To: design team
Subject: Kick-off, myoelectric right hand

Prosthetics clinics want a right hand for below-elbow amputees who do manual work. We'll supply a myoelectric hand complete with its below-elbow socket and a passive wrist, turned by the wearer's other hand. Clinics order from our catalogue. Plan for 1,000 a year, with each socket made for one wearer.

**Use**
- Grips: fist, hook, fingertip pinch, key grip and pointing finger.
- Loads: 30 kg carried in the closed hand, 6 kg held on one finger, and 5 kg on the tip of a straight finger.
- Pinch: at least 3.5 N at each fingertip and 9 N at the thumb.
- The unloaded hand closes within 1.2 s.
- The wrist turns at least 300° and holds against 1.5 N m.
- Sweat, rain and daily knocks are normal. A blow on the back of a finger must not damage what moves it.

**Size and supply**
- Wrist to fingertip: 200 mm at most. Palm width without the thumb: 95 mm at most.
- Complete prosthesis: 450 mm long and 1.1 kg at most.
- It runs for 12 hours on 7.4 V and draws 43 W at most.

**Fit**
- The hand must suit the wrist fitting that clinics already use: a 47.3 mm bore, 15 mm deep, with four M3 screws at 90°, 11 mm below the edge.
- The reference forearm is 77 by 72 mm at its thickest and reaches 105 mm into the socket.
- The complete prosthesis will be tested to ISO 22523.

**Cost and shop**
Parts and assembly should stay under 2,400 euros. We are a precision workshop with small machines. Any mould must pay for itself within three years, and our three bench technicians can give each hand about four hours.

The designer's answer:

**1. What the bag and the fingertip do to the hand**
- 30 kg is 300 N, gripped about 85 mm above the wrist. With the arm level, that is 300 × 85 = 25.5 N m at the wrist. Four fingers share it at 75 N each.
- 6 kg held 19 mm from a knuckle opens the finger with 60 × 19 = 1.14 N m.
- 5 kg on the straight middle finger acts 75 mm from its knuckle: 3.75 N m backward.

**2. Five digits that move alone, in a narrow palm**
- One motor with a balance bar is cheapest, but can't point one finger while the others close.
- A motor for every joint means ten motors. A 10 mm gearmotor is 32 mm long with its nose, and the little finger's first segment is only 26 mm. The cost aim rules it out too.
- So each digit gets one motor. Four linear drives, 11 mm wide, lie side by side in the palm and end 17 to 23 mm above the wrist ring.
- A link from the fixed knuckle fork crosses each first segment and bends the middle joint with the knuckle.

**3. Holding a load with the motor off**
- The 1.14 N m from 6 kg exceeds the drive's 0.8 N m peak, so a reducer that runs backward would let go.
- An M4 screw of 0.7 mm lead locks itself. It needs 0.335 N mm per newton against 0.111 without friction, so it is 33% efficient; below half, a load can't drive it back.
- Both finger joints bend together, so 3.5 N needs 3.5 × (75 + 38) = 0.40 N m. The 16:1 motor, less 1 mN m for the seals of its screw's bearing, gives 25 / 0.335 × 0.88 × 7.3 mm = 0.48 N m.
- At 1,250 rpm the slider runs 14.6 mm/s, and its 12.8 mm stroke takes 0.9 s.
- The screw's crowned tip pushes on a hardened roller in the fork. The slider takes the link's tilt, so the floating nut carries only thrust.

**4. A blow that must not reach the screw**
- The finger's drive link has a slot with 14.7 mm of travel. A blow folds the finger past the slider's pin, and springs open it again.
- The motor therefore only closes a finger; the springs open it.

**5. A thumb that serves both pinch and key grip**
- A sixth motor could swing the thumb, but costs money and mass. The wearer swings it through 90° by hand instead, against friction washers, with clicks at 0, 45 and 90°.
- Its drive lies inside the thumb, so no pull has to cross the swing axis.
- 9 N needs 9 × 98.5 mm = 0.89 N m. Less 4 mN m for the O-ring on the screw, the fingers' motor would give 0.41 N m; a 35:1 gearhead gives 0.99.
- The thumb must push its glove open, so its link has no slot. It gives up the fingers' knock protection.

**6. A wrist that stays where it is put**
- A wave spring presses the hub's flange on an acetal friction ring. At a friction of 0.2, 285 N × 0.2 × (21.1 + 13.7 mm) = 2.0 N m.
- Two 3 mm stop pins meeting at 17.1 mm radius would take 6 / 17.1 rad, about 20°, out of a full turn. A sliding key between pin and spigot takes only 10° and allows ±175°.
- Four set screws adjust the slip through holes in the controller board, once the hand is off its socket.

**7. Metal for fingers and frame**
- Damp glass-filled nylon is too weak for the straight finger, and steel throughout spends the mass limit. Milling every segment from solid takes too much machine time.
- Investment-cast A356 aluminium in T6 (yield about 185 MPa) comes near to shape. Only seats, holes and threads are machined.
- A straight finger would load an aluminium first segment to within 6% of that yield, so the first segments are cast in hardened 17-4 PH stainless.
- Index and ring share a first segment, and three fingers share an end segment, which saves wax dies.

**8. Sweat, rain and skin**
- A silicone glove covers the lower palm and the thumb's root. PC-ABS covers enclose the rest of the palm.
- The finger joints stay open, so their pins are stainless and their bushes bronze. A silicone grommet keeps water out of the wrist's electronics.
- The inner socket holds by suction and has a skin-safe paint, with ISO 22523 in view.

**9. Power through a turning wrist**
- The battery stands beyond the forearm's end, where it doesn't thicken the socket.
- Ten cores pass through the hollow hub in three loose turns, which wind up or down by half a turn. Four cores a pole at 2 A carry 8 A; the peak stays below 6 A.
- The fingers carry no wires.

**How the pieces are made**
- Investment casting: end segments, forks, frame, thumb body and thumb tip in A356; first segments in stainless 17-4 PH; thumb head and bracket in stainless 316. Machined faces carry stock.
- Turning: spigot, hub, ring halves, lead screws, pins and bushes.
- Laser cutting: links from hard stainless strip, then reamed.
- Sintering: sliders and nuts, whose outlines are constant along their length.
- Moulding: covers with draft; finger pads on their metal cores; the glove round loose cores.
- Printing in PA12: both sockets, because each is a lot of one.
- Bought: gearmotors, bearings, rollers, dowels, knuckle, wave and disc springs, electrodes, valve, battery and connectors.

**Bench order and service**
1. Close the motors' encoder ends with epoxy the day before. Build each finger with its drive as a unit. Three technicians can then work side by side.
2. Bolt hub to frame, close the wrist ring, load the wave spring, and fit the controller.
3. Screw on the finger units, then the thumb.
4. Fit and plug in the driver board; add back cover, knuckle springs, palm shell and glove.
5. Fit out the sockets, plug in the hand and drive four M3 screws.

To change a finger, take off glove, shell and cover, unplug its motor, unhook its spring and undo four screws. For the middle and ring fingers, the driver board must come off too.

**Check against the brief**
- Grips: fist, hook and pointing finger met, as every finger moves alone. How the pads meet in pinch and key grip is to be tested.
- 30 kg: to be tested. Four fingers at 6 kg make only 24 kg, so each finger must be tested at 7.5 kg. A 4 mm foot on the frame is estimated at up to 170 MPa. That would leave 185 / 170 = 1.09 against yield, where 1.5 is usual and asks for less than 123 MPa. The foot is therefore 5 mm thick. It bends between the ribs and the hub's screws, so its stress falls with the square of the thickness: 170 × (4 / 5)² = 109 MPa, which leaves 185 / 109 = 1.7.
- 6 kg on one finger: to be tested. The screw sees 1,140 / 7.3 = 156 N.
- 5 kg on a straight finger: to be tested. The first segment is estimated at 175 MPa. In A356 that is close to yield, and everything would depend on the T6 treatment. Hardened 17-4 PH stainless yields above 800 MPa, which leaves 800 / 175 = 4.6, at a cost in mass. The aluminium end segment and fork carry the same load, and their stress has yet to be worked out.
- Pinch: fingers met by calculation, (480 − 27) / 113 = 4.0 N on the longest after its springs. Thumb to be tested: 10.0 N, less what its spring and the glove take.
- Closing: met unloaded for fingers, 0.9 s against 1.2 s. Thumb to be tested: its 6.6 mm stroke takes 1.0 s at 570 rpm, but its O-ring, the glove and a flat battery slow it. The glove's drag has to be measured first.
- Wrist: turn met, 350°. Holding torque to be tested; it is set to 2 N m.
- Size: met, at 179 mm to the fingertip, about 85 mm across and 407 mm overall.
- Mass: to be weighed; the budget is 970 g, which leaves 1,100 − 970 = 130 g. The four steel first segments take 71 g of it, where aluminium ones would take 24 g.
- Supply: met at 7.4 V. Five motors at 1 A take 37 W and the boards under 2 W. Missed on a full battery: at 8.4 V, 5 × 8.4 + 2 = 44 W. The processor must also hold the five motors together below 4.8 A.
- 12 hours: to be tested. 2.4 Ah allows 0.20 A on average. Through linear regulators, the boards' 0.25 A would exceed that before any motor turns. They need switching regulators, which take 0.25 × 3.3 / 7.4 = 0.11 A plus losses; whether the motors' average fits in the rest has to be worked out.
- Wrist fitting: met. The spigot is 47 mm across and 15 mm long, with four M3 holes at 90°, 11 mm below its shoulder.
- Reference forearm: met in size, at 77.0 by 72.4 mm inside and about 116 mm deep, with almost no slack at its thickest; the suction fit is to be tested on the wearer.
- Blows on fingers: missed on the thumb, and to be tested on the four fingers. The thumb is the weaker digit here. Its link needs a slot too, holding a spring stiff enough to push the glove open but soft enough to yield to a blow; closing pulls on the slot's end, so it costs no pinch. The spring's size and its room in the thumb have to be worked out.
- Sweat and rain: to be tested. Water can reach the finger drives through the palm's slots; steel shutters cover only part of the way. Epoxy therefore closes the seams of each motor's encoder end and the way out of its lead. The finger screws run in rubber-sealed bearings, and the thumb screw's bronze bush has an O-ring in its bore. The driver board gets a waterproof coat, with its sockets, switch and buzzer masked, and the pads under its screws, which tie the frame to ground. The model still lacks both epoxy and coat.
- ISO 22523: to be tested.
- Four bench hours: to be tested.
- Cost and mould payback: not costed. Five motors, the hand-swung thumb and the shared castings serve it. Quotes for parts and moulds must settle both before release.

**A thumb that a blow could damage**
The slot in the thumb's link and its spring aren't in the model below yet. They hold up its release.

design.py (build123d, millimetres) builds the pieces and their assembly, and ends with product, the parts list, where each made piece names the folder of its shop programs. Its other words: bodies: what moves as one, the first standing still; joins: how the copies of a body hold; joints: a tree, each at 0 in the pose drawn; stops: copies that meet at the end of a range; loops: pins that close a linkage; couples: gears, screws, belts and cables; followers: pushed along until they touch; springs: their two ends; cables: drawn only; order: each copy with the way it comes from, and how far; show: about six seconds of the product at work; pushed: stays until it is moved on; slings: cloth or cord fast to two bodies; bends: pressed aside as the other moves; yearly: how many are made in a year; spec: the ratings, loads, sizes and flows of such a product; drives: what moves each axis; tools: tool points with their payload. Part 1 of 4:

FILE: design.py
"""Myoelectric right hand with five linear drives and a passive wrist, on a below-elbow socket."""

import functools
import math

from build123d import *


ADD, CUT, KEEP = Mode.ADD, Mode.SUBTRACT, Mode.INTERSECT
X, Y, Z = Vector(1, 0, 0), Vector(0, 1, 0), Vector(0, 0, 1)


def polar(r, angle):
    return r * math.cos(math.radians(angle)), r * math.sin(math.radians(angle))


# Heights in the hand count from the top of the wrist ring; +y is the palm's side.
HAND_Z = 228

# Socket. Rows: z, x0, x1, y0, y1
SOCKET_ROWS = [(0, -49.5, 49, -46.5, 46.5), (12, -47.5, 48.5, -45.5, 45.5), (26, -45, 48, -44, 44), (42, -42.5, 46, -42, 42),
               (54, -40.5, 42.5, -40, 40), (68, -39, 39.5, -38, 38), (90, -36, 37, -35.5, 35.5), (118, -34, 35.5, -34, 34),
               (146, -33, 35, -33, 33), (165, -32, 33, -31.5, 31.5), (182, -29, 30.5, -29, 29), (198, -27, 28, -27, 27),
               (215, -26.5, 26.5, -26.5, 26.5)]
SOCKET_TOP, SOCKET_WALL, SOCKET_BORE = 215, 2.5, 47.3
SOCKET_SCREW_Z, SOCKET_SCREW_R, SOCKET_SCREW_TURNS = 204, 26.5, (16, 106, 196, 286)
# Inner socket: its neck grips behind the forearm's muscles, and suction holds it on
LINER_ROWS = [(0, -40.2, 41.6, -38.8, 38.8), (8, -38, 39.4, -37.6, 37.6), (21, -39.8, 41.6, -38.4, 38.4), (34, -38.6, 41.6, -37.9, 37.9), (44, -37.4, 40.4, -36.9, 36.9),
              (56, -36, 37.8, -35.4, 35.4), (68, -34.8, 35.4, -33.9, 33.9), (90, -31.9, 32.9, -31.4, 31.4), (100, -30, 31, -29.5, 29.5), (108, -26, 27, -26, 26),
              (114, -19.5, 20.5, -20, 20), (117, -12.5, 13.5, -13, 13), (118, -6, 7, -6.5, 6.5)]
LINER_WALL, LINER_TOP, LINER_PLAY, LINER_PAD_W, LINER_PAD_Z = 2.2, 118, 0.2, 10, (84, 94)
RIM_X, RIM_OVAL, RIM_H, RIM_EDGE, RIM_BOSS_R, RIM_BOSS_TOP, RIM_SCREW = 0.7, (44.2, 41.6), 3.5, 3, 2.8, 15, (2.5, 12)
RIM_SCREWS = [(RIM_X + polar(RIM_OVAL[0], 45 * k)[0], polar(RIM_OVAL[1], 45 * k)[1]) for k in range(8)]
ELECTRODES, ELECTRODE_Z, ELECTRODE_W, ELECTRODE_L, ELECTRODE_T = 8, 27, 11, 18, 5
MOUNT_W, MOUNT_LIP, MOUNT_SQUEEZE = 1.6, 1, 0.3  # the electrode's silicone frame
VALVE_Z, VALVE_SEAT, VALVE_THREAD, VALVE_HEAD = 106, 30.5, (10, 1, 4), (13, 3)
BATTERY, BATTERY_Z, POCKET_TOP, POCKET_WALL, POCKET_PLAY, BATTERY_PAD = (37, 20, 71), 120, 165, 1.6, 2, (30, 16, 1)
CUSHION, CUSHION_Z = (14, 3, 30), 128  # squeezed by a third, with room left for the cells to swell
DRAIN_D, WEEP_D, WEEP_TURNS = 3, 3, (22.5, 202.5)  # sweat leaves the battery's pocket, and the room between the sockets
ADAPTER, ADAPTER_Z = (30, 5, 22), 137
ANTENNA, ANTENNA_Z, ANTENNA_SEAT = (6.4, 0.3, 15.4), 170, -25.4  # on the plastic wall, 15 mm from spigot and battery
LOOP_Z = 124  # where the spare length of the power lead to the hand turns back
SWITCH, SWITCH_Z, SWITCH_SEAT, SWITCH_SCREWS = (16, 10, 30), 146, 32, 38

# Wrist
RING_D, RING_TOP_D, RING_BOTTOM, RING_CONE = 53, 48, -11.8, -5.3
RING_SEAM, RING_SCREW_R, RING_SCREW_Z, RING_SPLIT, RING_SCREW_SEAT = -106, 22.3, -8.3, 0.4, 4
RING_LOCK_TURN = 118
RING_GROOVE_R, RING_GROOVE, RING_LIP_R = 22.5, (-4.9, -1.7), 20.1  # a tilted hub lands on its floor after 0.2
SPIGOT_D, SPIGOT_L, WRIST_H, SPIGOT_FLANGE_D, SPIGOT_FLANGE = 47, 15, 13, 52, 1
SPIGOT_CUP_R, SPIGOT_DECK, SPIGOT_HOLE_R = 20.5, -15, 9
NECK_R, NECK_TOP, NECK_GROOVE_R, NECK_GROOVE_TOP = 19, -7.5, 18.4, -10.4
WELL_R, WELL_Z, PRESSURE_T = 15.3, -9.6, 1  # room of the wave spring, and the ring under it
ADJUSTERS, ADJUSTER_L, KEY_HOLE_D = [polar(14, 55 + 90 * k) for k in range(4)], 6, 2.5  # set the slip torque to 2 N m, by a key through the controller board
WRIST_RANGE, WRIST_STOP_R, WRIST_STOP_D, WRIST_STOP_L, WRIST_STOP_OUT = 175, 17.1, 3, 8, 2.1  # the pin clears the neck by 0.7
WRIST_STOP_TURN, WRIST_STOP_PRESS = 90, 0.01
KEY_R, KEY_ARC, KEY_T, KEY_Z, KEY_TRAVEL = (15.6, 18.8), 30, 4, -9.3, 15.1  # the pin pushes this key, 0.6 under the hub, to either end of a notch
WRIST_BUSH_R, WRIST_BUSH_END, WRIST_BUSH_TOP, JOURNAL_R, JOURNAL_END, WRIST_BUSH_TIGHT = 12, -13.5, -4.9, 11, -13, 0.05
HUB_TOP, HUB_R, HUB_FLANGE_R, HUB_FLANGE, HUB_BORE_R, HUB_PILOT_R, HUB_PILOT = 3, 19.8, 22.2, (-4.7, -2.5), 8, 10, 1.5
SEAL_Z, SEAL_W, SEAL_ROOT_R = -7.5, 2, 9.8  # O-ring 19 x 1.5
THRUST_R, THRUST_T, FRICTION_T = (12.2, 15.1), 0.5, 0.8
WAVE_SPRING, WAVE_T, WAVES, WAVE_H, WAVE_PRESS = (24.4, 30), 0.8, 4, 2.3, 0.15
HUB_SCREWS = [(-4.5, -15.2), (4.5, -15.2), (-9, 12), (9, 12)]  # uneven, so the hand fits one way only
CONTROLLER_D, CONTROLLER_SPACER, BOARD_T = 39, 4, 1
CONTROLLER_SCREWS = [polar(15.5, a) for a in (0, 125, 215)]
RADIO, RADIO_X, RADIO_CAN, COAX_X, COAX_SOCKET, COAX_PLUG = (16, 10, 0.8), -10.7, (11, 9, 1.4), -16.6, (2, 1.2), (2.8, 2.4, 4)
GROMMET_FOOT_R, GROMMET_R, GROMMET_WALL, GROMMET_ROOF, GROMMET_SQUEEZE, GROMMET_HOLE_D = 11.5, 7.6, 1.7, 3, 0.6, 0.65

# Fingers: x and z of the knuckle, splay, length of the first and of the end segment
FINGERS = {"index": (-31, 95.5, -2, 32, 44), "middle": (-10, 98, 0, 37, 44), "ring": (12, 93.5, 2.5, 32, 44), "little": (32.8, 92.5, 5, 26, 30)}
KNUCKLE_Y, KNUCKLE_RANGE = -2.5, 80
PIVOT_D, BUSH_D, LINK_PIN_D, LINK_PLAY, PRESS, LEAD_IN = 3, 4, 2, 0.05, 0.02, 0.3
HARD_PRESS = 0.01  # in the first segments' hardened steel
BUSH_FLANGE_D, BUSH_FLANGE, BUSH_SUNK, BUSH_SEAT_D = 5.2, 0.4, 0.3, 6.6
HEEL_R, CHEEK_X, NOTCH_X, NOTCH_TOP, RECESS_R, RECESS_TOP = 6.2, 5.4, 3.3, 12.5, 3.4, 4.3
SHOULDER_Z = -1.5  # where the straight finger stands on its fork
HEEL_BEVEL_X, HEEL_BEVEL = 6.5, 25  # the heel's edge clears the corner of the back cover as the finger closes
JOINT_Y, LUG_R, EYE_R, OUTER_LUG, INNER_LUG = -2.5, 3.1, 3.8, (4.5, 5.8), (2.7, 4.05)
JOINT_FLANGE, JOINT_BUSH_PLAY = 0.25, 0.03
TUNNEL_Y, TUNNEL_R = (-4.9, 5.6), 1.4
FLAT_Y, MOUTH_DROP, ARCH, SCOOP, SCOOP_BRIDGE = -6.3, 3.6, 1.2, 14, 2.2  # the flat back, its arched end, and the scoop on the palm's side
CRANK_R, CRANK_OPEN, EAR_R, EAR_X, SLOT_X = 10, 43, 2.4, 5, 0.85
CRANK = polar(CRANK_R, CRANK_OPEN)
FLUTE_W, FLUTE_END, FLUTE_X = 2, 88, 5.8  # the curved flute in each flank, which runs on from the crank pin
ANCHOR = polar(5.8, 124)  # the coupling link's pin in the fork
LEVER = polar(5.4, 35)  # and its pin in the end segment
LINK_T, LINK_EYE_R, LINK_W = 1.5, 2, 2.2
COLLAR_Z, COLLAR_H = 4.5, 2.5
PIN_HEAD_D, PIN_HEAD_H = 4.4, 1.2
# End segments. Rows: z, half width, y0, y1, fullness of the back and of the pad
END_ROWS = {44: [(4.5, 7, -4.2, 8.2, 2.7, 2.7), (10, 6.6, -4.1, 8, 2.6, 2.7), (18, 6.3, -3.6, 7.6, 2.4, 2.7), (26, 6.1, -3.1, 8.4, 2.3, 2.6),
                 (32, 5.9, -0.6, 10.4, 2.2, 2.5), (37.5, 5.5, 2.6, 12.6, 2.1, 2.4)],
            30: [(4.5, 7, -4.2, 8.2, 2.7, 2.7), (11, 6.4, -4.1, 8, 2.6, 2.7), (15.5, 6, -3.4, 8, 2.4, 2.6), (20, 5.7, -1.6, 9.2, 2.2, 2.5),
                 (24, 5.3, 0.6, 10.6, 2.1, 2.4)]}
PAD_T, COLLAR_T, TIP_LEAN = 2.2, 1, 0.4
PAD_SEAM = {44: (0.44, 0.3, 0.46, 0.44, 0.44), 30: (0.44, 0.44, 0.44, 0.44)}  # how far round the metal shows, row by row
SPRING_LEAN = 10
FINGER_SPRING = dict(wire=0.5, r=2.15, pitch=0.52, wrap=9 * 360 + SPRING_LEAN, legs=(8, 7), free=-40)  # 3 N mm open, 10 N mm and 910 MPa shut
# A pulling spring beside each drive holds the finger open with 24 N mm more
PULL_WIRE, PULL_D, PULL_COILS, PULL_BODY = 0.6, 3.8, 35, (3.3, 27.3)
PULL_X, PULL_SIDES, PULL_CRANK, PULL_ANCHOR = 7.6, (1, -1, 1, -1), polar(4.2, 210), (1.5, -39.5)
PEG_SHANK, PEG_HEAD_D, PEG_COLLAR, PEG_NECK_D, PEG_NECK, PEG_HEAD = 1.3, 2.4, 0.3, 1.4, 1, 0.4
PEG_SEAT = PEG_COLLAR + PEG_NECK / 2

# Drive unit, measured from its knuckle
SCREW_Y, BACK_Y, BORE_D = 1, -6.5, 8
FORK_X, FORK_BOSS_R, FORK_EAR_X, FORK_EAR_R, FORK_SEAT, FORK_PILOT, FORK_FRONT = 5.2, 3.1, 3.1, 2.3, -11.5, 1.2, 4.5
FORK_SCREWS = [(-2.3, -8.8), (2.3, -8.8)]
HOUSING_W, HOUSING_FRONT, HOUSING_END, HOUSING_CHAMFER, HOUSING_STOP, STOP_RELIEF_D = 11, 6.5, -46, 1, -38.4, 2
HOUSING_SCREWS = [(0, -19), (0, -33)]
LOW_BEARING, BUFFER, BUFFER_GAP, BUFFER_GIVE = (4, 8, 3), (6.5, 1), 0.85, 0.25  # MR84-2RS on an O-ring
COLLAR_GLAND = (2.85, 2.1, 1.3)  # radius, height and width of the groove for an O-ring 4 x 1 in the thumb's collar bush
THRUST_PAD, PAD_BORE_D, TIP_BUSH_L, TIP_BUSH_SUNK, TIP_CROWN_R = (4, 4), 4.05, 2, 0.2, 20  # roller DIN 5402
SCREW_D, SCREW_LEAD, SCREW_COLLAR_D, SCREW_COLLAR_H, SCREW_RELIEF, TANG_T, TANG_L, TANG_PLAY = 4, 0.7, 5, 0.8, 1.2, 1.5, 2.3, 0.5
NOSE_D, NOSE_PITCH, NOSE_THREAD = 9, 0.5, 2.5
NOSE_TAP, NOSE_BORE, NOSE_SINK_D = 3.6, 4.1, 9.2  # the tap's lead of two pitches ends beyond the motor's nose
MOTOR_D, GEARHEAD_L, MOTOR_L, ENCODER_L = 10, 11, 15, 3.5
SLIDER_L, SLIDER_EAR_W, SLIDER_PLAY, SLIDER_BORE_D, SLIDER_FLAT, SLIDER_PIN, SLIDER_PIN_UP = 12, 5, 0.1, 4.4, 3.7, (7.3, -22.6), 2.5
SHUTTER_T, SHUTTER_Y, SHUTTER_W, SHUTTER_L, SHUTTER_TAIL_W, SHUTTER_HOOK, SHUTTER_PLAY = 0.3, 4.6, 4.9, 14.5, 1.4, 1, 0.15
NUT_W, NUT_L, NUT_Z, NUT_FLOAT = 5.5, 5, 4.8, 0.2
DRIVE_LINK_L, DRIVE_LINK_R, KNOCK = math.dist(CRANK, SLIDER_PIN), 2.2, 14.5
PILOT_Z = FORK_SEAT - FORK_PILOT
SCREW_TOP, SCREW_TIP = PILOT_Z - 0.4, PILOT_Z + TIP_BUSH_SUNK + TIP_BUSH_L
LOW_BEARING_Z = HOUSING_END + NOSE_THREAD + BUFFER_GAP
SCREW_COLLAR_Z = LOW_BEARING_Z + LOW_BEARING[2]
SCREW_END = LOW_BEARING_Z - 2.5
MOTOR_END = HOUSING_END - GEARHEAD_L - MOTOR_L - ENCODER_L
KNUCKLE_BUSH_L, JOINT_BUSH_L = 2.4, INNER_LUG[1] - INNER_LUG[0]

# Thumb, measured from its end joint
SWING_AT, SWING_POSE, SWING_RANGE = (-19.5, 13), 15, 90
THUMB_SIDE, THUMB_OUT, THUMB_Z, THUMB_OPEN, THUMB_RANGE = -7, 15, 25.5, 31, 50
THUMB_BASE = (10.2, -60.5)
THUMB_CRANK = polar(CRANK_R, 10)
THUMB_ANCHOR = tuple(a + b for a, b in zip(THUMB_BASE, polar(7.8, 167)))
THUMB_DRIVE_LINK_L = 27
THUMB_SLIDER_Z = THUMB_CRANK[1] - math.sqrt(THUMB_DRIVE_LINK_L ** 2 - (THUMB_CRANK[0] - SLIDER_PIN[0]) ** 2)
THUMB_BACK, THUMB_SHORT, THUMB_CHAMFER, HEAD_CHAMFER = -4.5, 6, 3.2, 1.1  # its drive has half a finger's stroke, and is shorter and slimmer
HEAD_SCREWS, HEAD_SCREW_SEAT, HEAD_SCREW_SUNK = [(-2.6, -9.2), (2.6, -9.2)], -6.15, 0.35
# Rows: z, half width, y0, y1, fullness of the back and of the front, widest line
THUMB_ROWS = [(-50, 8.8, -6.9, 12.4, 2.6, 4, 4), (-36, 8.6, -6.5, 12.1, 2.5, 4, 4.8), (-21, 8.3, -5.8, 11.4, 2.4, 4.4, 5.6), (-9, 8.5, -6.5, 12.7, 2.9, 4.8, 5.6), (-5, 8.5, -5.9, 13.1, 2.9, 5, 5.6)]
THUMB_TOP = [(14, -6.3), (-8, -5.2)]
THUMB_TIP_ROWS = [(-6, 7.6, -5.4, 12.6, 3.4, 3.4), (3, 7.6, -4.8, 13, 3.2, 3.2), (10, 7.2, -3, 13, 2.7, 2.7), (16, 6.7, -1.2, 12.2, 2.4, 2.4), (21, 6, 0.2, 10.8, 2.2, 2.2)]
THUMB_TIP_L, THUMB_HEEL_R, THUMB_PAD_Z, THUMB_PIN_X = 27, 5, 8, 6.7
THUMB_SPINE_X, THUMB_LINK_X, THUMB_LINK_T, THUMB_LINK_STEP, THUMB_SPRING_X = 5.6, 5.8, 1.2, -27, 3.6
THUMB_SIDE_SCREW, SPOT_D, SPOT_SEAT = (2.1, -20), 2.1, 0.29
DIMPLES, DIMPLE_R, DIMPLE_DEPTH = [(x, z) for x in (-1.8, 1.8) for z in (14, 17.5, 21)], 0.8, 0.25
THUMB_SPRING = dict(wire=0.7, r=2.5, pitch=0.75, wrap=8 * 360 + 90 - THUMB_OPEN, legs=(9, 9.5), free=-52)  # takes up the backlash, 800 MPa shut
ANCHOR_D, ANCHOR_L, ANCHOR_THREAD, ANCHOR_RELIEF, ANCHOR_HEAD, ANCHOR_KEY = 2.5, 1.7, (4, 0.5), 1, (6, 1.4), (2, 1.2)
ANCHOR_EYE_R, ANCHOR_BOSS_R = 2.5, 4
GUARD_R, GUARD_WALL, GUARD_EDGE, GUARD_RIB_R, LINK_WAY = 6.9, 1.5, 2.5, 4.5, (1.6, 9.2)  # the cup round the thumb's motor reaches up to the links' ways
LINK_WAY_X, LINK_WAY_BACK, LINK_WAY_FLARE, EAR_WAY = 7.2, 4, ((9.2, -22), (11.2, -6.5)), (2.9, 9.9)
GUARD_END = MOTOR_END + THUMB_SHORT - GUARD_R + MOTOR_D / 2
LEAD_WAY_D = 4  # the motor's lead leaves on its axis, through the cup's floor
CUFF_BEAD_Z, CUFF_BEAD_W, CUFF_BEAD_H = -35, 2.4, 0.35  # the glove's sleeve is stretched over it
# The boot tapers from its heel into the glove's cuff. Rows: z, x0, x1, y0, y1, fullness of the back and of the front, widest line
BOOT_ROWS = [(-92, 6, 18, 14.5, 23, 2, 2, 19), (-81, -4, 16, 1.3, 24, 2.1, 2.4, 9.6), (-73, -9.5, 13.8, -5.8, 24, 2.2, 2.8, 5.4), (-67, -12, 13.2, -8.3, 24, 2.3, 3, 3.5),
             (-59, -13.2, 13, -8.9, 22, 2.4, 3.4, 3), (-46, -11, 11, -8.7, 15.4, 2.5, 3.8, 4), (-36, -10.1, 10.1, -8, 13.6, 2.5, 4, 4.8), (-27, -9.9, 9.9, -7.5, 13.2, 2.4, 4.2, 5.3)]
BOOT_WALL, BOOT_CUFF = [(-46, 1.2), (-34, 1.7)], [(-12, -31), (16, -28)]
PLEAT_AT, PLEAT_R, PLEAT_YS, PLEAT_GAP, PLEAT_WALL = (-44.5, 25.5), 16, (5.2, 9), 1.2, 0.9  # two folds behind the boot hold 30 mm; the swing draws 24
BARREL_R, BARREL_Z, SWING_BOLT_D, SWING_WASHER_T = 6, (13, 29.3), 4, 1
SWING_HEAD, SWING_THREAD, SWING_RELIEF, SWING_KEY = (8, 3), 5, 1, (3, 1.6)
DISC_T, DISC_CONE, DISC_PAIRS = 0.4, 0.075, 4  # as fitted, 360 N; the cone is 0.2 when free
DISC_PAIR = 2 * DISC_T + DISC_CONE
SWING_BOLT_L = BARREL_Z[1] - BARREL_Z[0] + 2 * SWING_WASHER_T + DISC_PAIRS * DISC_PAIR
BRACKET_CHEEK, BRACKET_WEB_U, BRACKET_WEB_Z = (7.2, 10.2), (4, 8), (16.5, THUMB_Z - THUMB_SPRING["r"] - THUMB_SPRING["wire"] / 2)
SWING_STOP_D, SWING_STOP_Z, SWING_NOTCH_R, DETENT_Z, DETENTS = 3, 27.3, 3.6, 19, (0, 45, 90)

# Palm. Rows: z, x0, x1, y0, y1, fullness of the back and of the palm
PALM_ROWS = [(0.4, -24, 24, -24, 24, 2, 2), (4, -25.5, 25, -23.8, 23, 2.1, 2.1), (9, -30.5, 29, -23.6, 21, 2.4, 2.4), (15, -34.5, 33.5, -23.4, 19, 2.8, 2.9),
             (22, -37.5, 36.5, -23.1, 17.5, 3.1, 3.3), (40, -40, 39.5, -22.4, 15.5, 3.4, 3.9), (60, -41, 41.5, -21.6, 14.3, 3.7, 4.4),
             (78, -41, 42, -20.6, 13.6, 4, 4.4), (88, -40.8, 42, -19.2, 13, 4.3, 4.4), (95, -40.5, 41.5, -17, 13, 4.4, 4.4), (102, -40, 41, -14.8, 13, 4.4, 4.4)]
PALM_MID, GLOVE_T, CASING_BOTTOM = -1, 1.3, 3
GLOVE_SEAM = (0.6, 0.25)
CASING_WALL = [(62, 2.7), (72, 1.8)]  # inside face below the skin, under and above the glove
VALLEY, VALLEY_Z, KNUCKLE_PITCH = 1.7, (66, 92), 21.3
COVER_EDGE = [(-46, 87), (-40, 92.5), (-32, 96.3), (-21, 93.8), (-10, 99), (1, 95), (12, 97.3), (23, 90.7), (33, 91.8), (41, 87), (47, 82)]
EDGE_DRAFT = [(PALM_MID, 0.5), (-27, -1.5)]  # y and lift: the mould shuts off on this edge at 4 degrees
COVER_LIP_Y, COVER_LIP_T, TRIM_H = -11.1, 1.4, 0.9
PANEL = [(-22, 25, 13), (21.2, 25, 13), (37.6, 46, 0), (45.6, 52.5, -7), (60, 60, 0), (60, 110, 0), (-60, 110, 0), (-60, 66, 0), (-45.6, 59, -7), (-37.8, 46, 0)]
GLOVE_EDGE = [(-46, 66), (-10, 65.5), (15, 63.5), (47, 59.5)]
SHELL_EDGE = [(-46, 71), (-10, 74), (15, 72.5), (47, 66)]
APRON_Y = (4.3, 5.8)
# A tendon runs from each knuckle toward the wrist: a broad swell, and a crest on it. Half width, height, and how far below the knuckle it begins, is highest and has run out
TENDONS, TENDON_AIM = [(9, 1.1, -22, 8, 46), (3.8, 0.9, -4, 13, 36)], (0, -170)
BEAD_W, BEAD_BARB, BEAD_NOSE, BEAD_GAP = 2, 0.5, 1.8, 3  # barbed beads along the glove's edges and round its bellows snap through slots in the casing
COVER_BEADS = [(X, (-50, -8, 20), (-50, -8, 60), 3), (-X, (50, -8, 20), (50, -8, 53), 3)]  # way in, from, to, and count
SHELL_BEADS = [(-Y, (-31, 30, 62.5), (-2, 30, 61.5), 2), (-Y, (1, 30, 61.3), (29, 30, 58.4), 2), (-Y, (-31, 30, 46.3), (-3, 30, 46.3), 2), (-Y, (3.5, 30, 10), (3.5, 30, 40), 2)]
BUTTON_AT, BUTTON, BUTTON_RIM, BUTTON_Y = (0.5, 69), (14, 20), (19, 26), -22.8
BUTTON_SEAT_Y, BUTTON_FLANGE, BUTTON_SEAL_T, BUTTON_SEAL_GAP = -20.9, 1.1, 1, 0.7
TACT_PRELOAD, TACT_TRAVEL = 0.4, 1.3  # the switch stands pressed in, which takes up the tolerances
TACT_H, BUTTON_STROKE = 5 - TACT_PRELOAD, TACT_TRAVEL - TACT_PRELOAD
TACT_BODY, TACT_LEGS, TACT_PLUNGER_D = (6, 3.5), (7.8, 4), 3
RIB_START, RIB_Z, RIB_PITCH, RIB_W, RIB_H, RIB_SLOPE, RIB_BACK = 42, 56.5, 4.1, 2.3, 1.2, 5, -8
RIB_ENDS, RIB_KNEE = (-33, -33, -6, 2, 7, 11, 14, 17, 19, 21), -16  # the two long ones run level from the knee
CREASE, CREASE_W, CREASE_H = [(-20, 55.3), (3.4, 43.2), (19.2, 17.5)], 1.2, 0.4  # the arc that the short ribs run out to
THENAR_AT, THENAR_TURN, FOLD_PITCH, FOLD_H, FOLD_FIRST = (-22, 14, 22.5), 30, 7.5, 1.2, -5.5
THENAR_ROWS = [(-16, -9, 22.5, -19, 21.5), (-7, -10, 22, -20, 21), (2, -13, 20.5, -19.6, 19.8), (11, -11, 17, -17.6, 17.6), (18, -8, 12.5, -14.5, 14.5), (23.5, -5, 6.5, -9.5, 9.5)]

# Frame
PLATE_Y, SEAT_Y, TRIM_Y, PLATE_DROP = (-12, -9.4), KNUCKLE_Y + BACK_Y, -10.9, 2.2
RAIL_Y, RAIL_W, RAIL_Z, RAIL_WEB, POST_WEB = -4.5, 2.2, (-41, -7.5), (17.3, 23.8), (-2.8, 4.2)
RAIL_SLOPE, BOSS_Y = (-0.5, -5.3), -7.5  # these stay under the knuckle springs
BACKING_Y, BACKING_ROOT, BACKING_FACE = -13.5, (9.6, -16.8, -4), (8.8, -13, -6.7)  # width and ends of the pad behind each fork, which takes a straight finger's moment
PLATE = [(-16.5, 3), (16.5, 3), (16.5, 7), (27.5, 19), (33, 46), (37.2, 78), (37.2, 100), (-30, 100), (-36.2, 89.5), (-36.2, 78), (-34, 48), (-29.5, 24), (-22.5, 13), (-22.5, 9), (-20.5, 7), (-16.5, 7)]
WINDOWS = [(-7.5, 13, 9, 24), (-16, -3, 16, 24), (-28.5, -22.7, 27, 44), (-16.3, -4, 30.5, 43), (4, 15, 30.5, 43), (23.5, 28, 27, 44)]
FOOT_TOP, FOOT_X, FOOT_R = 8, 16.5, 19
RIB_X, RIB_FACE, LUG_LOW, LUG_HIGH = 3.2, 6.7, (7, 12), (32.6, 36.6)
DRIVER_Y, DRIVER_X, DRIVER_Z, DRIVER_FOOT = -13.5, 24, (30, 78), (26.5, 36)
DRIVER_SCREWS = [(x, z) for z in (52, 74) for x in (-19.6, 19.6)]
COVER_SCREWS = [(-20.4, 88, 1), (0.8, 87, 1), (21.8, 84.5, 1), (-11, 13, 0), (19.5, 14.5, 0)]  # x, z, and how far the boss stands in the plate; the upper ones lie above the springs' coils
COVER_BOSS_R, COVER_HOLE = 2.3, 5
SHELL_POSTS = [(0.8, 79, APRON_Y[0]), (*DRIVER_SCREWS[0], 9), (19.5, 49, 9), (17.6, 24, 9)]
POST_D, WELL_FLOOR, STIFFENER_W, STIFFENER_ROOT, STIFFENER_TOP, GUSSET_TOP = 5, 1.5, 2.6, 4.8, RIB_FACE, 26
SPINE_Z, CROSS_BAR = (45, 68), (24, 29, -7)
SIDE_POST_X, SIDE_POST_Z, SIDE_POST_W = 8.3, -18, 4  # beside the outer two drives
TIE_Z, TIE_W, TIE_T, TONGUE_W, TONGUE_END = 19.5, 2.5, 1, 4.2, 17

# Connectors: width, depth and height of the socket, and how far its plug stands out
CONNECTORS = {"Motor": (8, 4.25, 2.9, 2), "Hand": (18.75, 6.1, 2, 1.6), "Wrist": (8.8, 5.9, 4.9, 1.4), "Battery": (10.2, 7, 5.2, 8), "Sensor": (8, 4.25, 2.9, 2)}
MOUTH_X, MOUTH_Y = DRIVER_X - 0.8, DRIVER_Z[0] + 0.8
MOTOR_MOUTHS = [(-MOUTH_X, 42, -90), (-20.8, MOUTH_Y, 0), (20.8, MOUTH_Y, 0), (MOUTH_X, 42, 90), (-10.8, MOUTH_Y, 0)]  # x, y and turn on the driver board
HAND_MOUTH, BATTERY_SOCKET_Y, SENSOR_SOCKET_Y = (5, MOUTH_Y, 0), 13.5, -13.5
HAND_WAYS, HAND_PITCH = ["VBAT"] * 4 + ["TO_HAND", "FROM_HAND"] + ["GND"] * 4, 1.5  # contacts 1 to 10 of both its plugs: the hand lead is wired pin to pin
WRIST_PITCH, WRIST_LATCH = 1.25, (0.3, 2.5, 0.4)  # the latch: thickness, width and hook
WRIST_CONTACTS = [(WRIST_PITCH * (0.5 - k // 5), WRIST_PITCH * (k % 5 - 2)) for k in range(len(HAND_WAYS))]  # x and y in the hand
COIL_R, COIL_Z, COIL_TURNS, COIL_ENTRY = 5, (-2, 11), 3, 0.6  # the hand lead's slack in the wrist, and the slope at which it comes in


# ---------------------------------------------------------------- sketches and features

def belt(*wheels):
    """An outline drawn anticlockwise round circles (u, v, r); r = 0 is a corner, r < 0 a hollow."""
    wheels = [(*w, 0)[:3] for w in wheels]
    pairs = list(zip(wheels, wheels[1:] + wheels[:1]))
    ways = [math.degrees(math.atan2(b[1] - a[1], b[0] - a[0]) - math.acos((a[2] - b[2]) / math.dist(a[:2], b[:2]))) for a, b in pairs]
    on = lambda w, way: Vector(w[0], w[1]) + Vector(polar(w[2], way))
    edges = []
    for k, (a, b) in enumerate(pairs):
        turn = (ways[k] - ways[k - 1]) % 360 - 360 * (a[2] < 0)
        if a[2] and 1e-6 < abs(turn) < 360 - 1e-6:
            edges.append(Edge.make_three_point_arc(on(a, ways[k - 1]), on(a, ways[k - 1] + turn / 2), on(a, ways[k])))
        edges.append(Edge.make_line(on(a, ways[k]), on(b, ways[k])))
    return Face(Wire(edges))


def oblong(u0, u1, v0, v1, r=0):
    return belt((u0 + r, v0 + r, r), (u1 - r, v0 + r, r), (u1 - r, v1 - r, r), (u0 + r, v1 - r, r))


def oval(u, v, w, h=None):
    return Pos(u, v) * Face(Wire(Edge.make_ellipse(w / 2, h / 2) if h else Edge.make_circle(w / 2)))


def curved_slot(arc, width):
    with BuildSketch() as outline:
        SlotArc(arc, width)
    return outline.face()


def under(curve, floor, lift=0):
    """What lies between a smooth curve through (u, v) and the level floor."""
    top = [Vector(u, v + lift) for u, v in curve]
    corners = [top[-1], Vector(top[-1].X, floor), Vector(top[0].X, floor), top[0]]
    return Face(Wire([Edge.make_spline(top), *(Edge.make_line(a, b) for a, b in zip(corners, corners[1:]))]))


def along_x(face, x0, x1):
    return Solid.extrude(Plane.YZ.offset(x0) * face, X * (x1 - x0))


def along_y(face, y0, y1):
    return Solid.extrude(Plane.XZ.offset(-y0) * face, Y * (y1 - y0))


def along_z(face, z0, z1):
    return Solid.extrude(Plane.XY.offset(z0) * face, Z * (z1 - z0))


def drafted(near, y0, far, y1):
    """A wall along y from one outline to another."""
    return Solid.make_loft([(Plane.XZ.offset(-y) * face).outer_wire() for face, y in ((near, y0), (far, y1))], ruled=True)


def block(x0, x1, y0, y1, z0, z1):
    return Solid.make_box(x1 - x0, y1 - y0, z1 - z0, Plane((x0, y0, z0)))


def turned(*profile, at=(0, 0, 0), way=Z):
    """A solid of revolution from its half section (r, z)."""
    return Plane(at, z_dir=way) * Solid.revolve(Plane.XZ * belt(*profile), 360, Axis.Z)


def both(span):
    return [span, (-span[1], -span[0])]


TAP_DRILL = {1.6: 1.25, 2: 1.6, 2.5: 2.05, 3: 2.5, 4: 3.3}


def hole(at, along, d, depth, **more):
    return dict(at=tuple(at), along=tuple(along), d=d, depth=depth, **more)


def tapped(at, along, m, thread, depth, **more):
    return hole(at, along, TAP_DRILL[m], depth, tap=m, tap_depth=thread, **more)


def reamed(at, along, d, depth, lead_in=LEAD_IN):
    return hole(at, along, round(20 * (d - 0.18)) / 20, depth, ream=d, **({"countersink": round(d + 2 * lead_in, 1)} if lead_in else {}))


def drill(holes):
    """Drills holes in the open part: the drill with its point, the thread or reamed size, and the countersink."""
    for h in holes:
        r, deep = h.get("ream", h["d"]) / 2, h["depth"]
        mouth, sink = h.get("tap", 2 * r) / 2, h.get("countersink", 0) / 2
        steps = [(sink, -1), (sink, 0), (mouth, sink - mouth)] if sink else [(mouth, -1)]
        if "tap" in h:
            steps += [(mouth, h["tap_depth"]), (r, h["tap_depth"])]
        add(turned((0, -1), *steps, (r, deep), (0, deep + 0.6 * r), at=h["at"], way=h["along"]), mode=CUT)


def even(rows, count):
    """Rows at even steps, on curves that pass through the given ones and never overshoot them."""
    steps = [math.hypot(b[0] - a[0], max(abs(v - u) for u, v in zip(a[1:5], b[1:5]))) for a, b in zip(rows, rows[1:])]
    rates = [[(v - u) / h for u, v in zip(a, b)] for a, b, h in zip(rows, rows[1:], steps)]
    slopes = [rates[0], *([2 * p * q / (p + q) if p * q > 0 else 0 for p, q in zip(a, b)] for a, b in zip(rates, rates[1:])), rates[-1]]
    out = []
    for i in range(count):
        s, k = i * sum(steps) / (count - 1), 0
        while k < len(steps) - 1 and s > steps[k]:
            s, k = s - steps[k], k + 1
        t, h = s / steps[k], steps[k]
        out.append([(1 + 2 * t) * (1 - t) ** 2 * a + t * (1 - t) ** 2 * h * p + t * t * (3 - 2 * t) * b + t * t * (t - 1) * h * q
                    for a, b, p, q in zip(rows[k], rows[k + 1], slopes[k], slopes[k + 1])])
    return out


def section(z, x0, x1, y0, y1, back=2, front=2, mid=None, count=24, relief=None, seam=90):
    """A closed outline at height z. back, front: 2 is an ellipse, 4 nearly square; mid: its widest line."""
    mid = (y0 + y1) / 2 if mid is None else mid
    points = []
    for k in range(count):
        c, s = polar(1, seam + 360 * (k + 0.5) / count)
        n = front if s > 0 else back
        r = (abs(c) ** n + abs(s) ** n) ** (-1 / n)
        x, y = (x0 + x1) / 2 + (x1 - x0) / 2 * r * c, mid + r * s * (y1 - mid if s > 0 else mid - y0)
        points.append((x, y + (relief(x, z) * (r * s) ** 2 if relief and s < 0 else 0), z))
    return Wire(Edge.make_spline(points, periodic=True, parameters=list(range(count + 1))))


def limb(rows, count, tip=None, lean=0, seam=90):
    """A smooth solid through rows (z, half width, y0, y1, back, front), closed by a dome that reaches z = tip."""
    rows = [(z, -w, w, *rest) for z, w, *rest in rows]
    if tip is not None:
        z, _, w, y0, y1, back, front = rows[-1] if tip > rows[-1][0] else rows[0]
        for f in (0.94, 0.82, 0.65, 0.45, 0.25, 0.1):
            rise = (tip - z) * math.sqrt((1 - f * f) / 0.99)
            y, half = (y0 + y1) / 2 + lean * rise, f * (y1 - y0) / 2
            rows.append((z + rise, -w * f, w * f, y - half, y + half, 2 + (back - 2) * f, 2 + (front - 2) * f))
    return Solid.make_loft([section(*row, seam=seam) for row in even(sorted(rows), count)])


def ramp(z, low, high):
    t = min(max((z - low) / (high - low), 0), 1)
    return t * t * (3 - 2 * t)


def blend(z, low, high):
    """A size that passes smoothly from one (z, size) to another."""
    return low[1] + (high[1] - low[1]) * ramp(z, low[0], high[0])


def inset_rows(rows, inset, past=0):
    """The rows of a face that lies inset below a skin, and runs past its ends."""
    out = []
    for k, row in enumerate(rows):
        a, b = rows[max(k - 1, 0)], rows[min(k + 1, len(rows) - 1)]
        t = inset(row[0]) if callable(inset) else inset
        out.append([row[0] + past * ((k == len(rows) - 1) - (k == 0)),
                    *(row[i] + t * math.hypot(1, (b[i] - a[i]) / (b[0] - a[0])) * (1 if i % 2 else -1) for i in range(1, 5)), *row[5:]])
    return out


# ---------------------------------------------------------------- drive unit

def lead_in(at, along, d, edge=LEAD_IN):
    """The far mouth of a reamed hole."""
    return hole(at, along, reamed(at, along, d, 0)["d"], 0.5, countersink=round(d + 2 * edge, 1))


def bush_seats(half, y=0, z=0, edge=LEAD_IN):
    """Reamed in line, for a bush from each side."""
    return [reamed((half, y, z), -X, BUSH_D, 2 * half + 1.5, edge), lead_in((-half, y, z), X, BUSH_D, edge)]


def fork_holes(ear=True):
    screws = [tapped((x, BACK_Y, z), Y, 2, 4.4, 5) for x, z in FORK_SCREWS] if ear else [tapped((x, THUMB_BACK, z), Y, 2, 3.1, 3.6) for x, z in HEAD_SCREWS]
    return [*bush_seats(FORK_X - BUSH_SUNK), *[reamed((FORK_EAR_X, *ANCHOR), -X, LINK_PIN_D - PRESS, 2 * FORK_EAR_X + 1)] * ear, *screws]


def chamfered(half, back, corner, front):
    return belt((corner - half, back), (half - corner, back), (half, back + corner), (half, front), (-half, front), (-half, back + corner))


def fork_blank(ear=True, stock=0):
    back, seat, front = (BACK_Y if ear else THUMB_BACK) - stock, FORK_SEAT - stock, FORK_FRONT
    shoulder = [(-FORK_BOSS_R, SHOULDER_Z), (back, SHOULDER_Z)] if ear else [(-FORK_BOSS_R, -5.6), (-4, -6.7), (back, -6.7)]
    with BuildPart() as fork:
        add(along_x(belt((back, seat), (front, seat), (front, -6.2), (0, 0, FORK_BOSS_R), *shoulder), -FORK_X, FORK_X))
        if ear:
            for span in both((SLOT_X, FORK_EAR_X)):
                add(along_x(belt((0, 0, FORK_BOSS_R - 0.1), (*ANCHOR, FORK_EAR_R)), *span))
        else:
            add(along_z(chamfered(FORK_X, back, HEAD_CHAMFER + stock, 9), seat, 9), mode=KEEP)
        r, end = BORE_D / 2 - 0.02 + stock, PILOT_Z - stock
        add(turned((0, end), (r - 0.3, end), (r, end + 0.3), (r, seat), (0, seat), at=(0, SCREW_Y, 0)))  # pilot in the housing's bore; the slider's home stop
        add(block(-FORK_X, FORK_X, front, 9, end - 1, seat), mode=CUT)
        for span in both((FORK_X - BUSH_SUNK, 9)):
            add(along_x(oval(0, 0, BUSH_SEAT_D), *span), mode=CUT)
    return fork.part


def make_knuckle_fork(ear=True):
    with BuildPart() as fork:
        add(fork_blank(ear))
        r, floor = PAD_BORE_D / 2, SCREW_TIP + THRUST_PAD[1]
        add(turned((0, PILOT_Z), (r + LEAD_IN, PILOT_Z), (r, PILOT_Z + LEAD_IN), (r, floor), (0, floor), at=(0, SCREW_Y, 0)), mode=CUT)  # seat of the thrust pad
        drill(fork_holes(ear))
    return fork.part


def make_thumb_head():
    return make_knuckle_fork(ear=False)


def housing_outline(back=BACK_Y, corner=HOUSING_CHAMFER):
    w, c = HOUSING_W / 2, 2 * HOUSING_CHAMFER
    return [(corner - w, back), (w - corner, back), (w, back + corner), (w, HOUSING_FRONT - c), (w - c, HOUSING_FRONT),
            (c - w, HOUSING_FRONT), (-w, HOUSING_FRONT - c), (-w, back + corner)]


HOUSING_HOLES = [tapped((x, BACK_Y, z), Y, 2, 4.5, 5.5) for x, z in HOUSING_SCREWS]
HOUSING_SPOTS = [hole((side * HOUSING_W / 2, *THUMB_SIDE_SCREW), -side * X, 1, 0.6, countersink=SPOT_D) for side in (1, -1)]
FINGER_HOUSING, THUMB_HOUSING = (housing_outline(), HOUSING_HOLES, 0), (housing_outline(THUMB_BACK, THUMB_CHAMFER), HOUSING_SPOTS, THUMB_SHORT)
HOUSING_SLOT_W, HOUSING_SLOT_Y = SLIDER_EAR_W + 0.15, SCREW_Y + 2.5


def make_drive_housing(sizes=FINGER_HOUSING):
    outline, holes, short = sizes
    r, nose, core, sink, end, stop = BORE_D / 2, NOSE_D / 2, (NOSE_D - NOSE_PITCH) / 2, NOSE_SINK_D / 2, HOUSING_END + short, HOUSING_STOP + short
    with BuildPart() as housing:
        add(along_z(belt(*outline), end, FORK_SEAT))
        add(turned((0, end), (sink, end), (nose, end + sink - nose), (nose, end + NOSE_TAP), (core, end + NOSE_TAP), (core, end + NOSE_BORE),
                   (r, end + NOSE_BORE), (r, FORK_SEAT - 0.3), (r + 0.3, FORK_SEAT), (0, FORK_SEAT), at=(0, SCREW_Y, 0)), mode=CUT)
        half, relief = HOUSING_SLOT_W / 2, STOP_RELIEF_D / 2
        add(block(-half, half, HOUSING_SLOT_Y, HOUSING_FRONT, stop + relief, 0), mode=CUT)
        add(along_y(belt(*[(x, stop + relief, relief) for x in (-half, half)]), HOUSING_SLOT_Y, HOUSING_FRONT), mode=CUT)  # its flat end stops the slider short of the screw's collar
        drill(holes)
    return housing.part


def make_thumb_housing():
    """It stands on a ledge in the thumb's body, under the head; a set screw seats in each flank."""
    return make_drive_housing(THUMB_HOUSING)


def lead_screw_profile(short=0, stock=0):
    top, low, r, z, foot = PIVOT_D / 2 - 0.01 + stock, LOW_BEARING[0] / 2 - 0.015 + stock, SCREW_D / 2, SCREW_COLLAR_Z + short, SCREW_END + short
    end, root, collar = SCREW_TIP + stock, 1.5, z + SCREW_COLLAR_H
    return [(low - 0.3, foot), (low, foot + 0.3), (low, z), (SCREW_COLLAR_D / 2, z), (SCREW_COLLAR_D / 2, collar), (root, collar), (root, collar + SCREW_RELIEF),
            (r, collar + SCREW_RELIEF), (r, SCREW_TOP - 0.15), (r - 0.15, SCREW_TOP), (top, SCREW_TOP), (top, end - 0.3), (top - 0.3, end)]


def make_lead_screw(short=0):
    """Its hardened, crowned tip takes the grip's thrust to the pad: 1700 MPa under 50 N on a fingertip."""
    foot = SCREW_END + short
    with BuildPart() as screw:
        add(turned((0, foot), *lead_screw_profile(short), (0, SCREW_TIP)))
        with Locations((0, 0, SCREW_TIP - TIP_CROWN_R)):
            Sphere(TIP_CROWN_R, mode=KEEP)
        add(block(-3, 3, -TANG_T / 2, TANG_T / 2, foot, foot + TANG_L), mode=CUT)  # takes the gearhead's tang
    return screw.part


def make_thumb_lead_screw():
    return make_lead_screw(THUMB_SHORT)


def slider_outline():
    w, tip = SLIDER_EAR_W / 2, SLIDER_PIN[0] + 2.2
    with BuildSketch() as outline:
        with Locations((0, SCREW_Y)):
            Circle((BORE_D - SLIDER_PLAY) / 2)
        add(belt((-w, SCREW_Y), (w, SCREW_Y), (w - 0.5, tip - 0.5, 0.5), (-w + 0.5, tip - 0.5, 0.5)))
        add(oblong(-SLOT_X, SLOT_X, SLIDER_PIN[0] - DRIVE_LINK_R - 0.6, tip + 1, 0.4), mode=CUT)
        add(oblong(-w, w, BACK_Y, SCREW_Y - SLIDER_FLAT), mode=CUT)  # bridges the housing's screw holes
    return outline.face()


NUT_WINDOW, NUT_WINDOW_Z = (NUT_W + NUT_FLOAT, NUT_L + NUT_FLOAT), NUT_Z + (NUT_L + NUT_FLOAT) / 2
SLIDER_HOLES = [hole((0, SCREW_Y, SLIDER_L), -Z, SLIDER_BORE_D, SLIDER_L + 1), reamed((SLIDER_EAR_W / 2, SLIDER_PIN[0], SLIDER_PIN_UP), -X, LINK_PIN_D - PRESS, SLIDER_EAR_W + 1)]
NUT_HOLES = [tapped((0, 0, NUT_L), -Z, SCREW_D, NUT_L + 1.5, NUT_L + 3)]


def make_slider():
    """Takes the link's moment to the housing's bore; the nut floats in its window."""
    with BuildPart() as slider:
        extrude(slider_outline(), SLIDER_L, Z)
        add(block(-BORE_D, BORE_D, SCREW_Y - NUT_WINDOW[0] / 2, SCREW_Y + NUT_WINDOW[0] / 2, NUT_Z, NUT_Z + NUT_WINDOW[1]), mode=CUT)
        drill(SLIDER_HOLES)
    return slider.part


def make_drive_shutter():
    """Trails the slider and shuts the housing's slot over the greased screw. Its tail lies in the slider's fork, under the link, and hooks round the far end."""
    t, y, end, top = SHUTTER_T, SHUTTER_Y, -SHUTTER_PLAY, SLIDER_L + SHUTTER_L
    with BuildPart() as shutter:
        add(along_x(belt((y - SHUTTER_HOOK, end - t), (y - t, end + t, 2 * t), (y + t, SLIDER_L), (y, SLIDER_L), (y - t, end + t, -t), (y - SHUTTER_HOOK, end)), -SHUTTER_TAIL_W / 2, SHUTTER_TAIL_W / 2))
        add(along_y(belt((-SHUTTER_W / 2, SLIDER_L), (SHUTTER_W / 2, SLIDER_L), (SHUTTER_W / 2 - 1, top - 1, 1), (1 - SHUTTER_W / 2, top - 1, 1)), y, y + t))
    return shutter.part


def nut_outline():
    return oblong(-NUT_W / 2, NUT_W / 2, -NUT_W / 2, NUT_W / 2, 0.6)


def make_drive_nut():
    with BuildPart() as nut:
        add(along_z(nut_outline(), 0, NUT_L))
        drill(NUT_HOLES)
    return nut.part

def make_drive_link():
    with BuildPart() as link:
        with BuildSketch():
            add(belt((0, 0, DRIVE_LINK_R), (DRIVE_LINK_L, 0, DRIVE_LINK_R)))
            with Locations((DRIVE_LINK_L, 0)):
                Circle((LINK_PIN_D + LINK_PLAY) / 2, mode=CUT)
            with Locations((KNOCK / 2 + 0.1, 0)):
                SlotCenterToCenter(KNOCK, LINK_PIN_D + 0.2, mode=CUT)  # a knock folds the finger past the slider's pin
        extrude(amount=LINK_T)
    return link.part


def make_thumb_drive_link():
    """It has no slot, so the motor also pushes the thumb open against its bellows."""
    return make_link(THUMB_DRIVE_LINK_L, eye=DRIVE_LINK_R)


def tip_bush_profile():
    return bush_profile(TIP_BUSH_L, 0, PAD_BORE_D + 0.01)


def make_tip_bush():
    """Pressed home on the thrust pad, which it keeps in the fork."""
    with BuildPart() as bush:
        add(turned(*tip_bush_profile()))
    return bush.part


def collar_bush_profile():
    """Takes the thumb's opening thrust from the screw's collar; under a knock its spigot lands on the motor's nose."""
    bore, outside, width = LOW_BEARING
    r, rim, spigot, step = bore / 2 + 0.025, outside / 2 - 0.025, BUFFER[0] / 2 - 0.4, BUFFER_GAP - BUFFER_GIVE
    gland, middle, half = COLLAR_GLAND[0], COLLAR_GLAND[1], COLLAR_GLAND[2] / 2
    return [(r, 0), (spigot, 0), (spigot, step), (rim, step), (rim, step + width), (r, step + width),
            (r, middle + half), (gland, middle + half), (gland, middle - half), (r, middle - half)]


def make_collar_bush():
    with BuildPart() as bush:
        add(turned(*collar_bush_profile()))
    return bush.part


def make_gearmotor():
    r, nose, end = MOTOR_D / 2, NOSE_D / 2, HOUSING_END
    seam = lambda z: [(r, z - 0.2), (r - 0.2, z), (r, z + 0.2)]
    with BuildPart() as case:
        add(turned((0, MOTOR_END), (r - 0.5, MOTOR_END), (r, MOTOR_END + 0.5), *seam(MOTOR_END + ENCODER_L), *seam(end - GEARHEAD_L), (r, end), (nose, end),
                   (nose, end + NOSE_THREAD), (2.3, end + NOSE_THREAD), (2.3, end), (1.53, end), (1.53, end - 6), (0, end - 6)))
    return case.part


def make_gearmotor_shaft():
    with BuildPart() as shaft:
        add(along_z(oval(0, 0, 3), HOUSING_END - 5.95, SCREW_END + TANG_L - TANG_PLAY))
        for span in both((TANG_T / 2 - 0.02, 2)):
            add(block(-2, 2, *span, SCREW_END - TANG_PLAY, 0), mode=CUT)
    return shaft.part


def make_bearing_ring(size, outer):
    bore, outside, width = size
    race = (outside - bore) * 0.16
    with BuildPart() as ring:
        add(turned(*([(bore / 2 + race + 0.03, 0.2), (outside / 2 - race, 0.2), (outside / 2 - race, 0), (outside / 2, 0), (outside / 2, width), (outside / 2 - race, width),
                      (outside / 2 - race, width - 0.2), (bore / 2 + race + 0.03, width - 0.2)] if outer else [(bore / 2, 0), (bore / 2 + race, 0), (bore / 2 + race, width), (bore / 2, width)])))
    return ring.part


# ---------------------------------------------------------------- fingers

def pull_side(length):
    return PULL_SIDES[[sizes[3] for sizes in FINGERS.values()].index(length)]


def first_holes(length):
    side = pull_side(length)
    return [reamed((7.2, 0, 0), -X, PIVOT_D - HARD_PRESS, 16), reamed((-OUTER_LUG[1], JOINT_Y, length), X, PIVOT_D, 13, 0.2), reamed((EAR_X, *CRANK), -X, LINK_PIN_D - HARD_PRESS, 11),
            reamed((side * (PULL_X - PEG_SEAT), *PULL_CRANK), -side * X, LINK_PIN_D + HARD_PRESS, 1.4, 0)]  # the peg's shank is 0.02 over size


def first_tunnel(length):
    """The way of the coupling link, open toward the middle joint."""
    half, mouth = OUTER_LUG[0], length - MOUTH_DROP
    arch = Edge.make_three_point_arc((-half, mouth - ARCH), (0, mouth), (half, mouth - ARCH))
    corners = [arch @ 1, Vector(half, length), Vector(-half, length), arch @ 0]
    with BuildPart() as tunnel:
        add(along_z(oblong(-half, half, *TUNNEL_Y, TUNNEL_R), NOTCH_TOP - 1.5, length))
        add(block(-half, half, -9, 12, mouth, length + 5))
        add(along_y(Face(Wire([arch, *(Edge.make_line(a, b) for a, b in zip(corners, corners[1:]))])), -9, 0))
        add(along_y(belt((0, max(length - SCOOP, NOTCH_TOP + SCOOP_BRIDGE) + half, half), (half, length), (-half, length)), 0, 12))
    return tunnel.part


def heel_bevel(side):
    """Round the part of the heel that lies in the palm, on the flank without the peg."""
    run, rise = polar(3, HEEL_BEVEL)
    ring = turned((HEEL_R + run, HEEL_BEVEL_X - rise), (HEEL_R + run, HEEL_BEVEL_X + rise), (HEEL_R - run, HEEL_BEVEL_X + rise), way=side * X)
    return ring & block(-9, 9, -9, 9, -9, SHOULDER_Z)


def first_segment_blank(length):
    rows = [(-7, 7.2, -6.9, 9, 3.6, 3.2), (3, 7.3, -6.9, 9, 3.6, 3.2), (0.52 * length, 6.5, -6.8, 8.2, 3.4, 2.8),
            (length - 7, 7, -6.9, 7.8, 3.6, 2.8), (length - 2, 6.2, -6.9, 7.6, 3.8, 2.8), (length + 4, 5.9, -6.9, 7.6, 3.8, 2.8)]
    side, seat = pull_side(length), PULL_X - PEG_SEAT
    with BuildPart() as segment:
        add(limb(rows, 14, seam=270))
        add(along_x(belt((0, 0, HEEL_R), (6.2, 4.4), (11, 7.8), (11, length - 12.5), (5.6, length - 5.6, -4.4), (JOINT_Y, length, LUG_R),
                         (FLAT_Y, length - 4.2), (FLAT_Y, SHOULDER_Z - 0.4)), -9, 9), mode=KEEP)
        add(along_x(oval(*PULL_CRANK, 3.6), side * CHEEK_X, side * seat))  # seat of the spring's peg
        add(along_x(oval(*PULL_CRANK, 4.4), side * seat, side * 9), mode=CUT)
        add(heel_bevel(-side), mode=CUT)
        for span in both((OUTER_LUG[1], 9)):  # flats under the heads of the middle pin
            add(along_x(belt((JOINT_Y, length, 3), (6, length + 5), (-9, length + 5)), *span), mode=CUT)
        add(along_y(oblong(-NOTCH_X, NOTCH_X, -9, NOTCH_TOP, 0.6), -9, 12), mode=CUT)
        add(along_x(belt((0, 0, RECESS_R), (-RECESS_R, -9), (12, -9), (12, RECESS_TOP)), -CHEEK_X, CHEEK_X), mode=CUT)
        add(block(-CHEEK_X, CHEEK_X, -9, 0, -9, SHOULDER_Z), mode=CUT)  # the feet that stop it straight
        for span in both((SLOT_X, EAR_X)):
            add(along_x(oval(*CRANK, 2 * EAR_R), *span))
        for span in both((EAR_X, 9)):
            add(along_x(belt((*CRANK, 2.2), (12, 2, 2.2), (12, CRANK[1], 2.2)), *span), mode=CUT)
        for span in both((FLUTE_X, 9)):
            add(along_x(curved_slot(Edge.make_circle(CRANK_R, start_angle=CRANK_OPEN, end_angle=FLUTE_END), FLUTE_W), *span), mode=CUT)
        add(first_tunnel(length), mode=CUT)
    return segment.part


def make_first_segment(length=FINGERS["index"][3]):
    with BuildPart() as segment:
        add(first_segment_blank(length))
        drill(first_holes(length))
    return segment.part


def make_long_first_segment():
    return make_first_segment(FINGERS["middle"][3])


def make_short_first_segment():
    return make_first_segment(FINGERS["little"][3])


def coupling_length(length):
    return math.dist(ANCHOR, (JOINT_Y + LEVER[0], length + LEVER[1]))


def link_outline(length, eye=LINK_EYE_R, width=LINK_W, root_eye=None):
    blend, root_eye = 3, root_eye or eye
    y = width / 2 + blend
    near, far = (math.sqrt((r + blend) ** 2 - y ** 2) + 0.3 for r in (root_eye, eye))
    return belt((0, 0, root_eye), (near, -y, -blend), (length - far, -y, -blend), (length, 0, eye), (length - far, y, -blend), (near, y, -blend))


def make_link(length, thickness=LINK_T, root_pin=LINK_PIN_D, **outline):
    with BuildPart() as link:
        with BuildSketch():
            add(link_outline(length, **outline))
            for x, pin in ((0, root_pin), (length, LINK_PIN_D)):
                with Locations((x, 0)):
                    Circle((pin + LINK_PLAY) / 2, mode=CUT)
        extrude(amount=thickness)
    return link.part


def make_coupling_link():
    return make_link(coupling_length(FINGERS["index"][3]))


def make_long_coupling_link():
    return make_link(coupling_length(FINGERS["middle"][3]))


def make_short_coupling_link():
    return make_link(coupling_length(FINGERS["little"][3]))


@functools.cache
def end_skin(length):
    return limb(END_ROWS[length], 24, length, TIP_LEAN)


@functools.cache
def end_core(length):
    """The metal that the pad is moulded round."""
    rows = [(z, w - COLLAR_T - 0.6 * (z > COLLAR_Z), y0 + COLLAR_T, y1 - PAD_T, *n) for z, w, y0, y1, *n in END_ROWS[length]]
    return limb([(COLLAR_Z - 0.5, *rows[0][1:]), *rows[1:]], 20, length - 2.2, TIP_LEAN)


def end_back(length):
    """Where the metal shows: the back of the segment, above the collar."""
    seam = [(y0 + share * (y1 - y0), z) for share, (z, _, y0, y1, *_) in zip(PAD_SEAM[length], END_ROWS[length][1:])]
    seam = [Vector(p) for p in [(seam[0][0], COLLAR_Z + COLLAR_H), *seam[1:], (seam[-1][0] + 0.26 * (length + 1 - seam[-1][1]), length + 1)]]
    corners = [seam[-1], Vector(-9, length + 1), Vector(-9, seam[0].Y), seam[0]]
    return along_x(Face(Wire([Edge.make_spline(seam), *(Edge.make_line(a, b) for a, b in zip(corners, corners[1:]))])), -9, 9)


def lug_outline():
    return belt((0, 0, EYE_R), (*LEVER, 2.2), (-2.4, COLLAR_Z - 0.2))


def end_lugs():
    return [*[along_x(lug_outline(), *span) for span in both(INNER_LUG)],
            *[along_x(belt((*LEVER, 2.2), (LEVER[0] - 2.2, COLLAR_Z + 0.8)), *span) for span in both((SLOT_X, INNER_LUG[0]))]]


def spring_seat():
    back = lambda z: (SPRING_SEAT / math.cos(math.radians(SPRING_LEAN)) + z * math.tan(math.radians(SPRING_LEAN)), z)
    return along_x(belt(back(3.5), (1.6, 3.5), (1.6, 9), back(9)), -INNER_LUG[0], INNER_LUG[0])


def lever_slot():
    return along_x(oval(*LEVER, 2 * LINK_EYE_R + 0.5), -SLOT_X, SLOT_X)


END_HOLES = [*bush_seats(INNER_LUG[1], edge=0.15), reamed((INNER_LUG[1], *LEVER), -X, LINK_PIN_D - PRESS, 10, 0)]
SPRING_SEAT = -FINGER_SPRING["r"] - FINGER_SPRING["wire"] / 2


def end_segment_blank(length):
    with BuildPart() as segment:
        add(end_skin(length))
        add(end_back(length), mode=KEEP)
        add(end_core(length))
        add(end_lugs())
        add(spring_seat(), mode=CUT)
        add(lever_slot(), mode=CUT)
    return segment.part


def make_end_segment(length=FINGERS["index"][4]):
    with BuildPart() as segment:
        add(end_segment_blank(length))
        drill(END_HOLES)
    return segment.part


def make_short_end_segment():
    return make_end_segment(FINGERS["little"][4])


def pad_notch():
    return block(-INNER_LUG[1], INNER_LUG[1], 3, 10, 0, LEVER[1] + 2.7)


def make_finger_pad(length=FINGERS["index"][4]):
    with BuildPart() as pad:
        add(end_skin(length))
        add(end_back(length), mode=CUT)
        add(end_core(length), mode=CUT)
        add(pad_notch(), mode=CUT)
    return pad.part
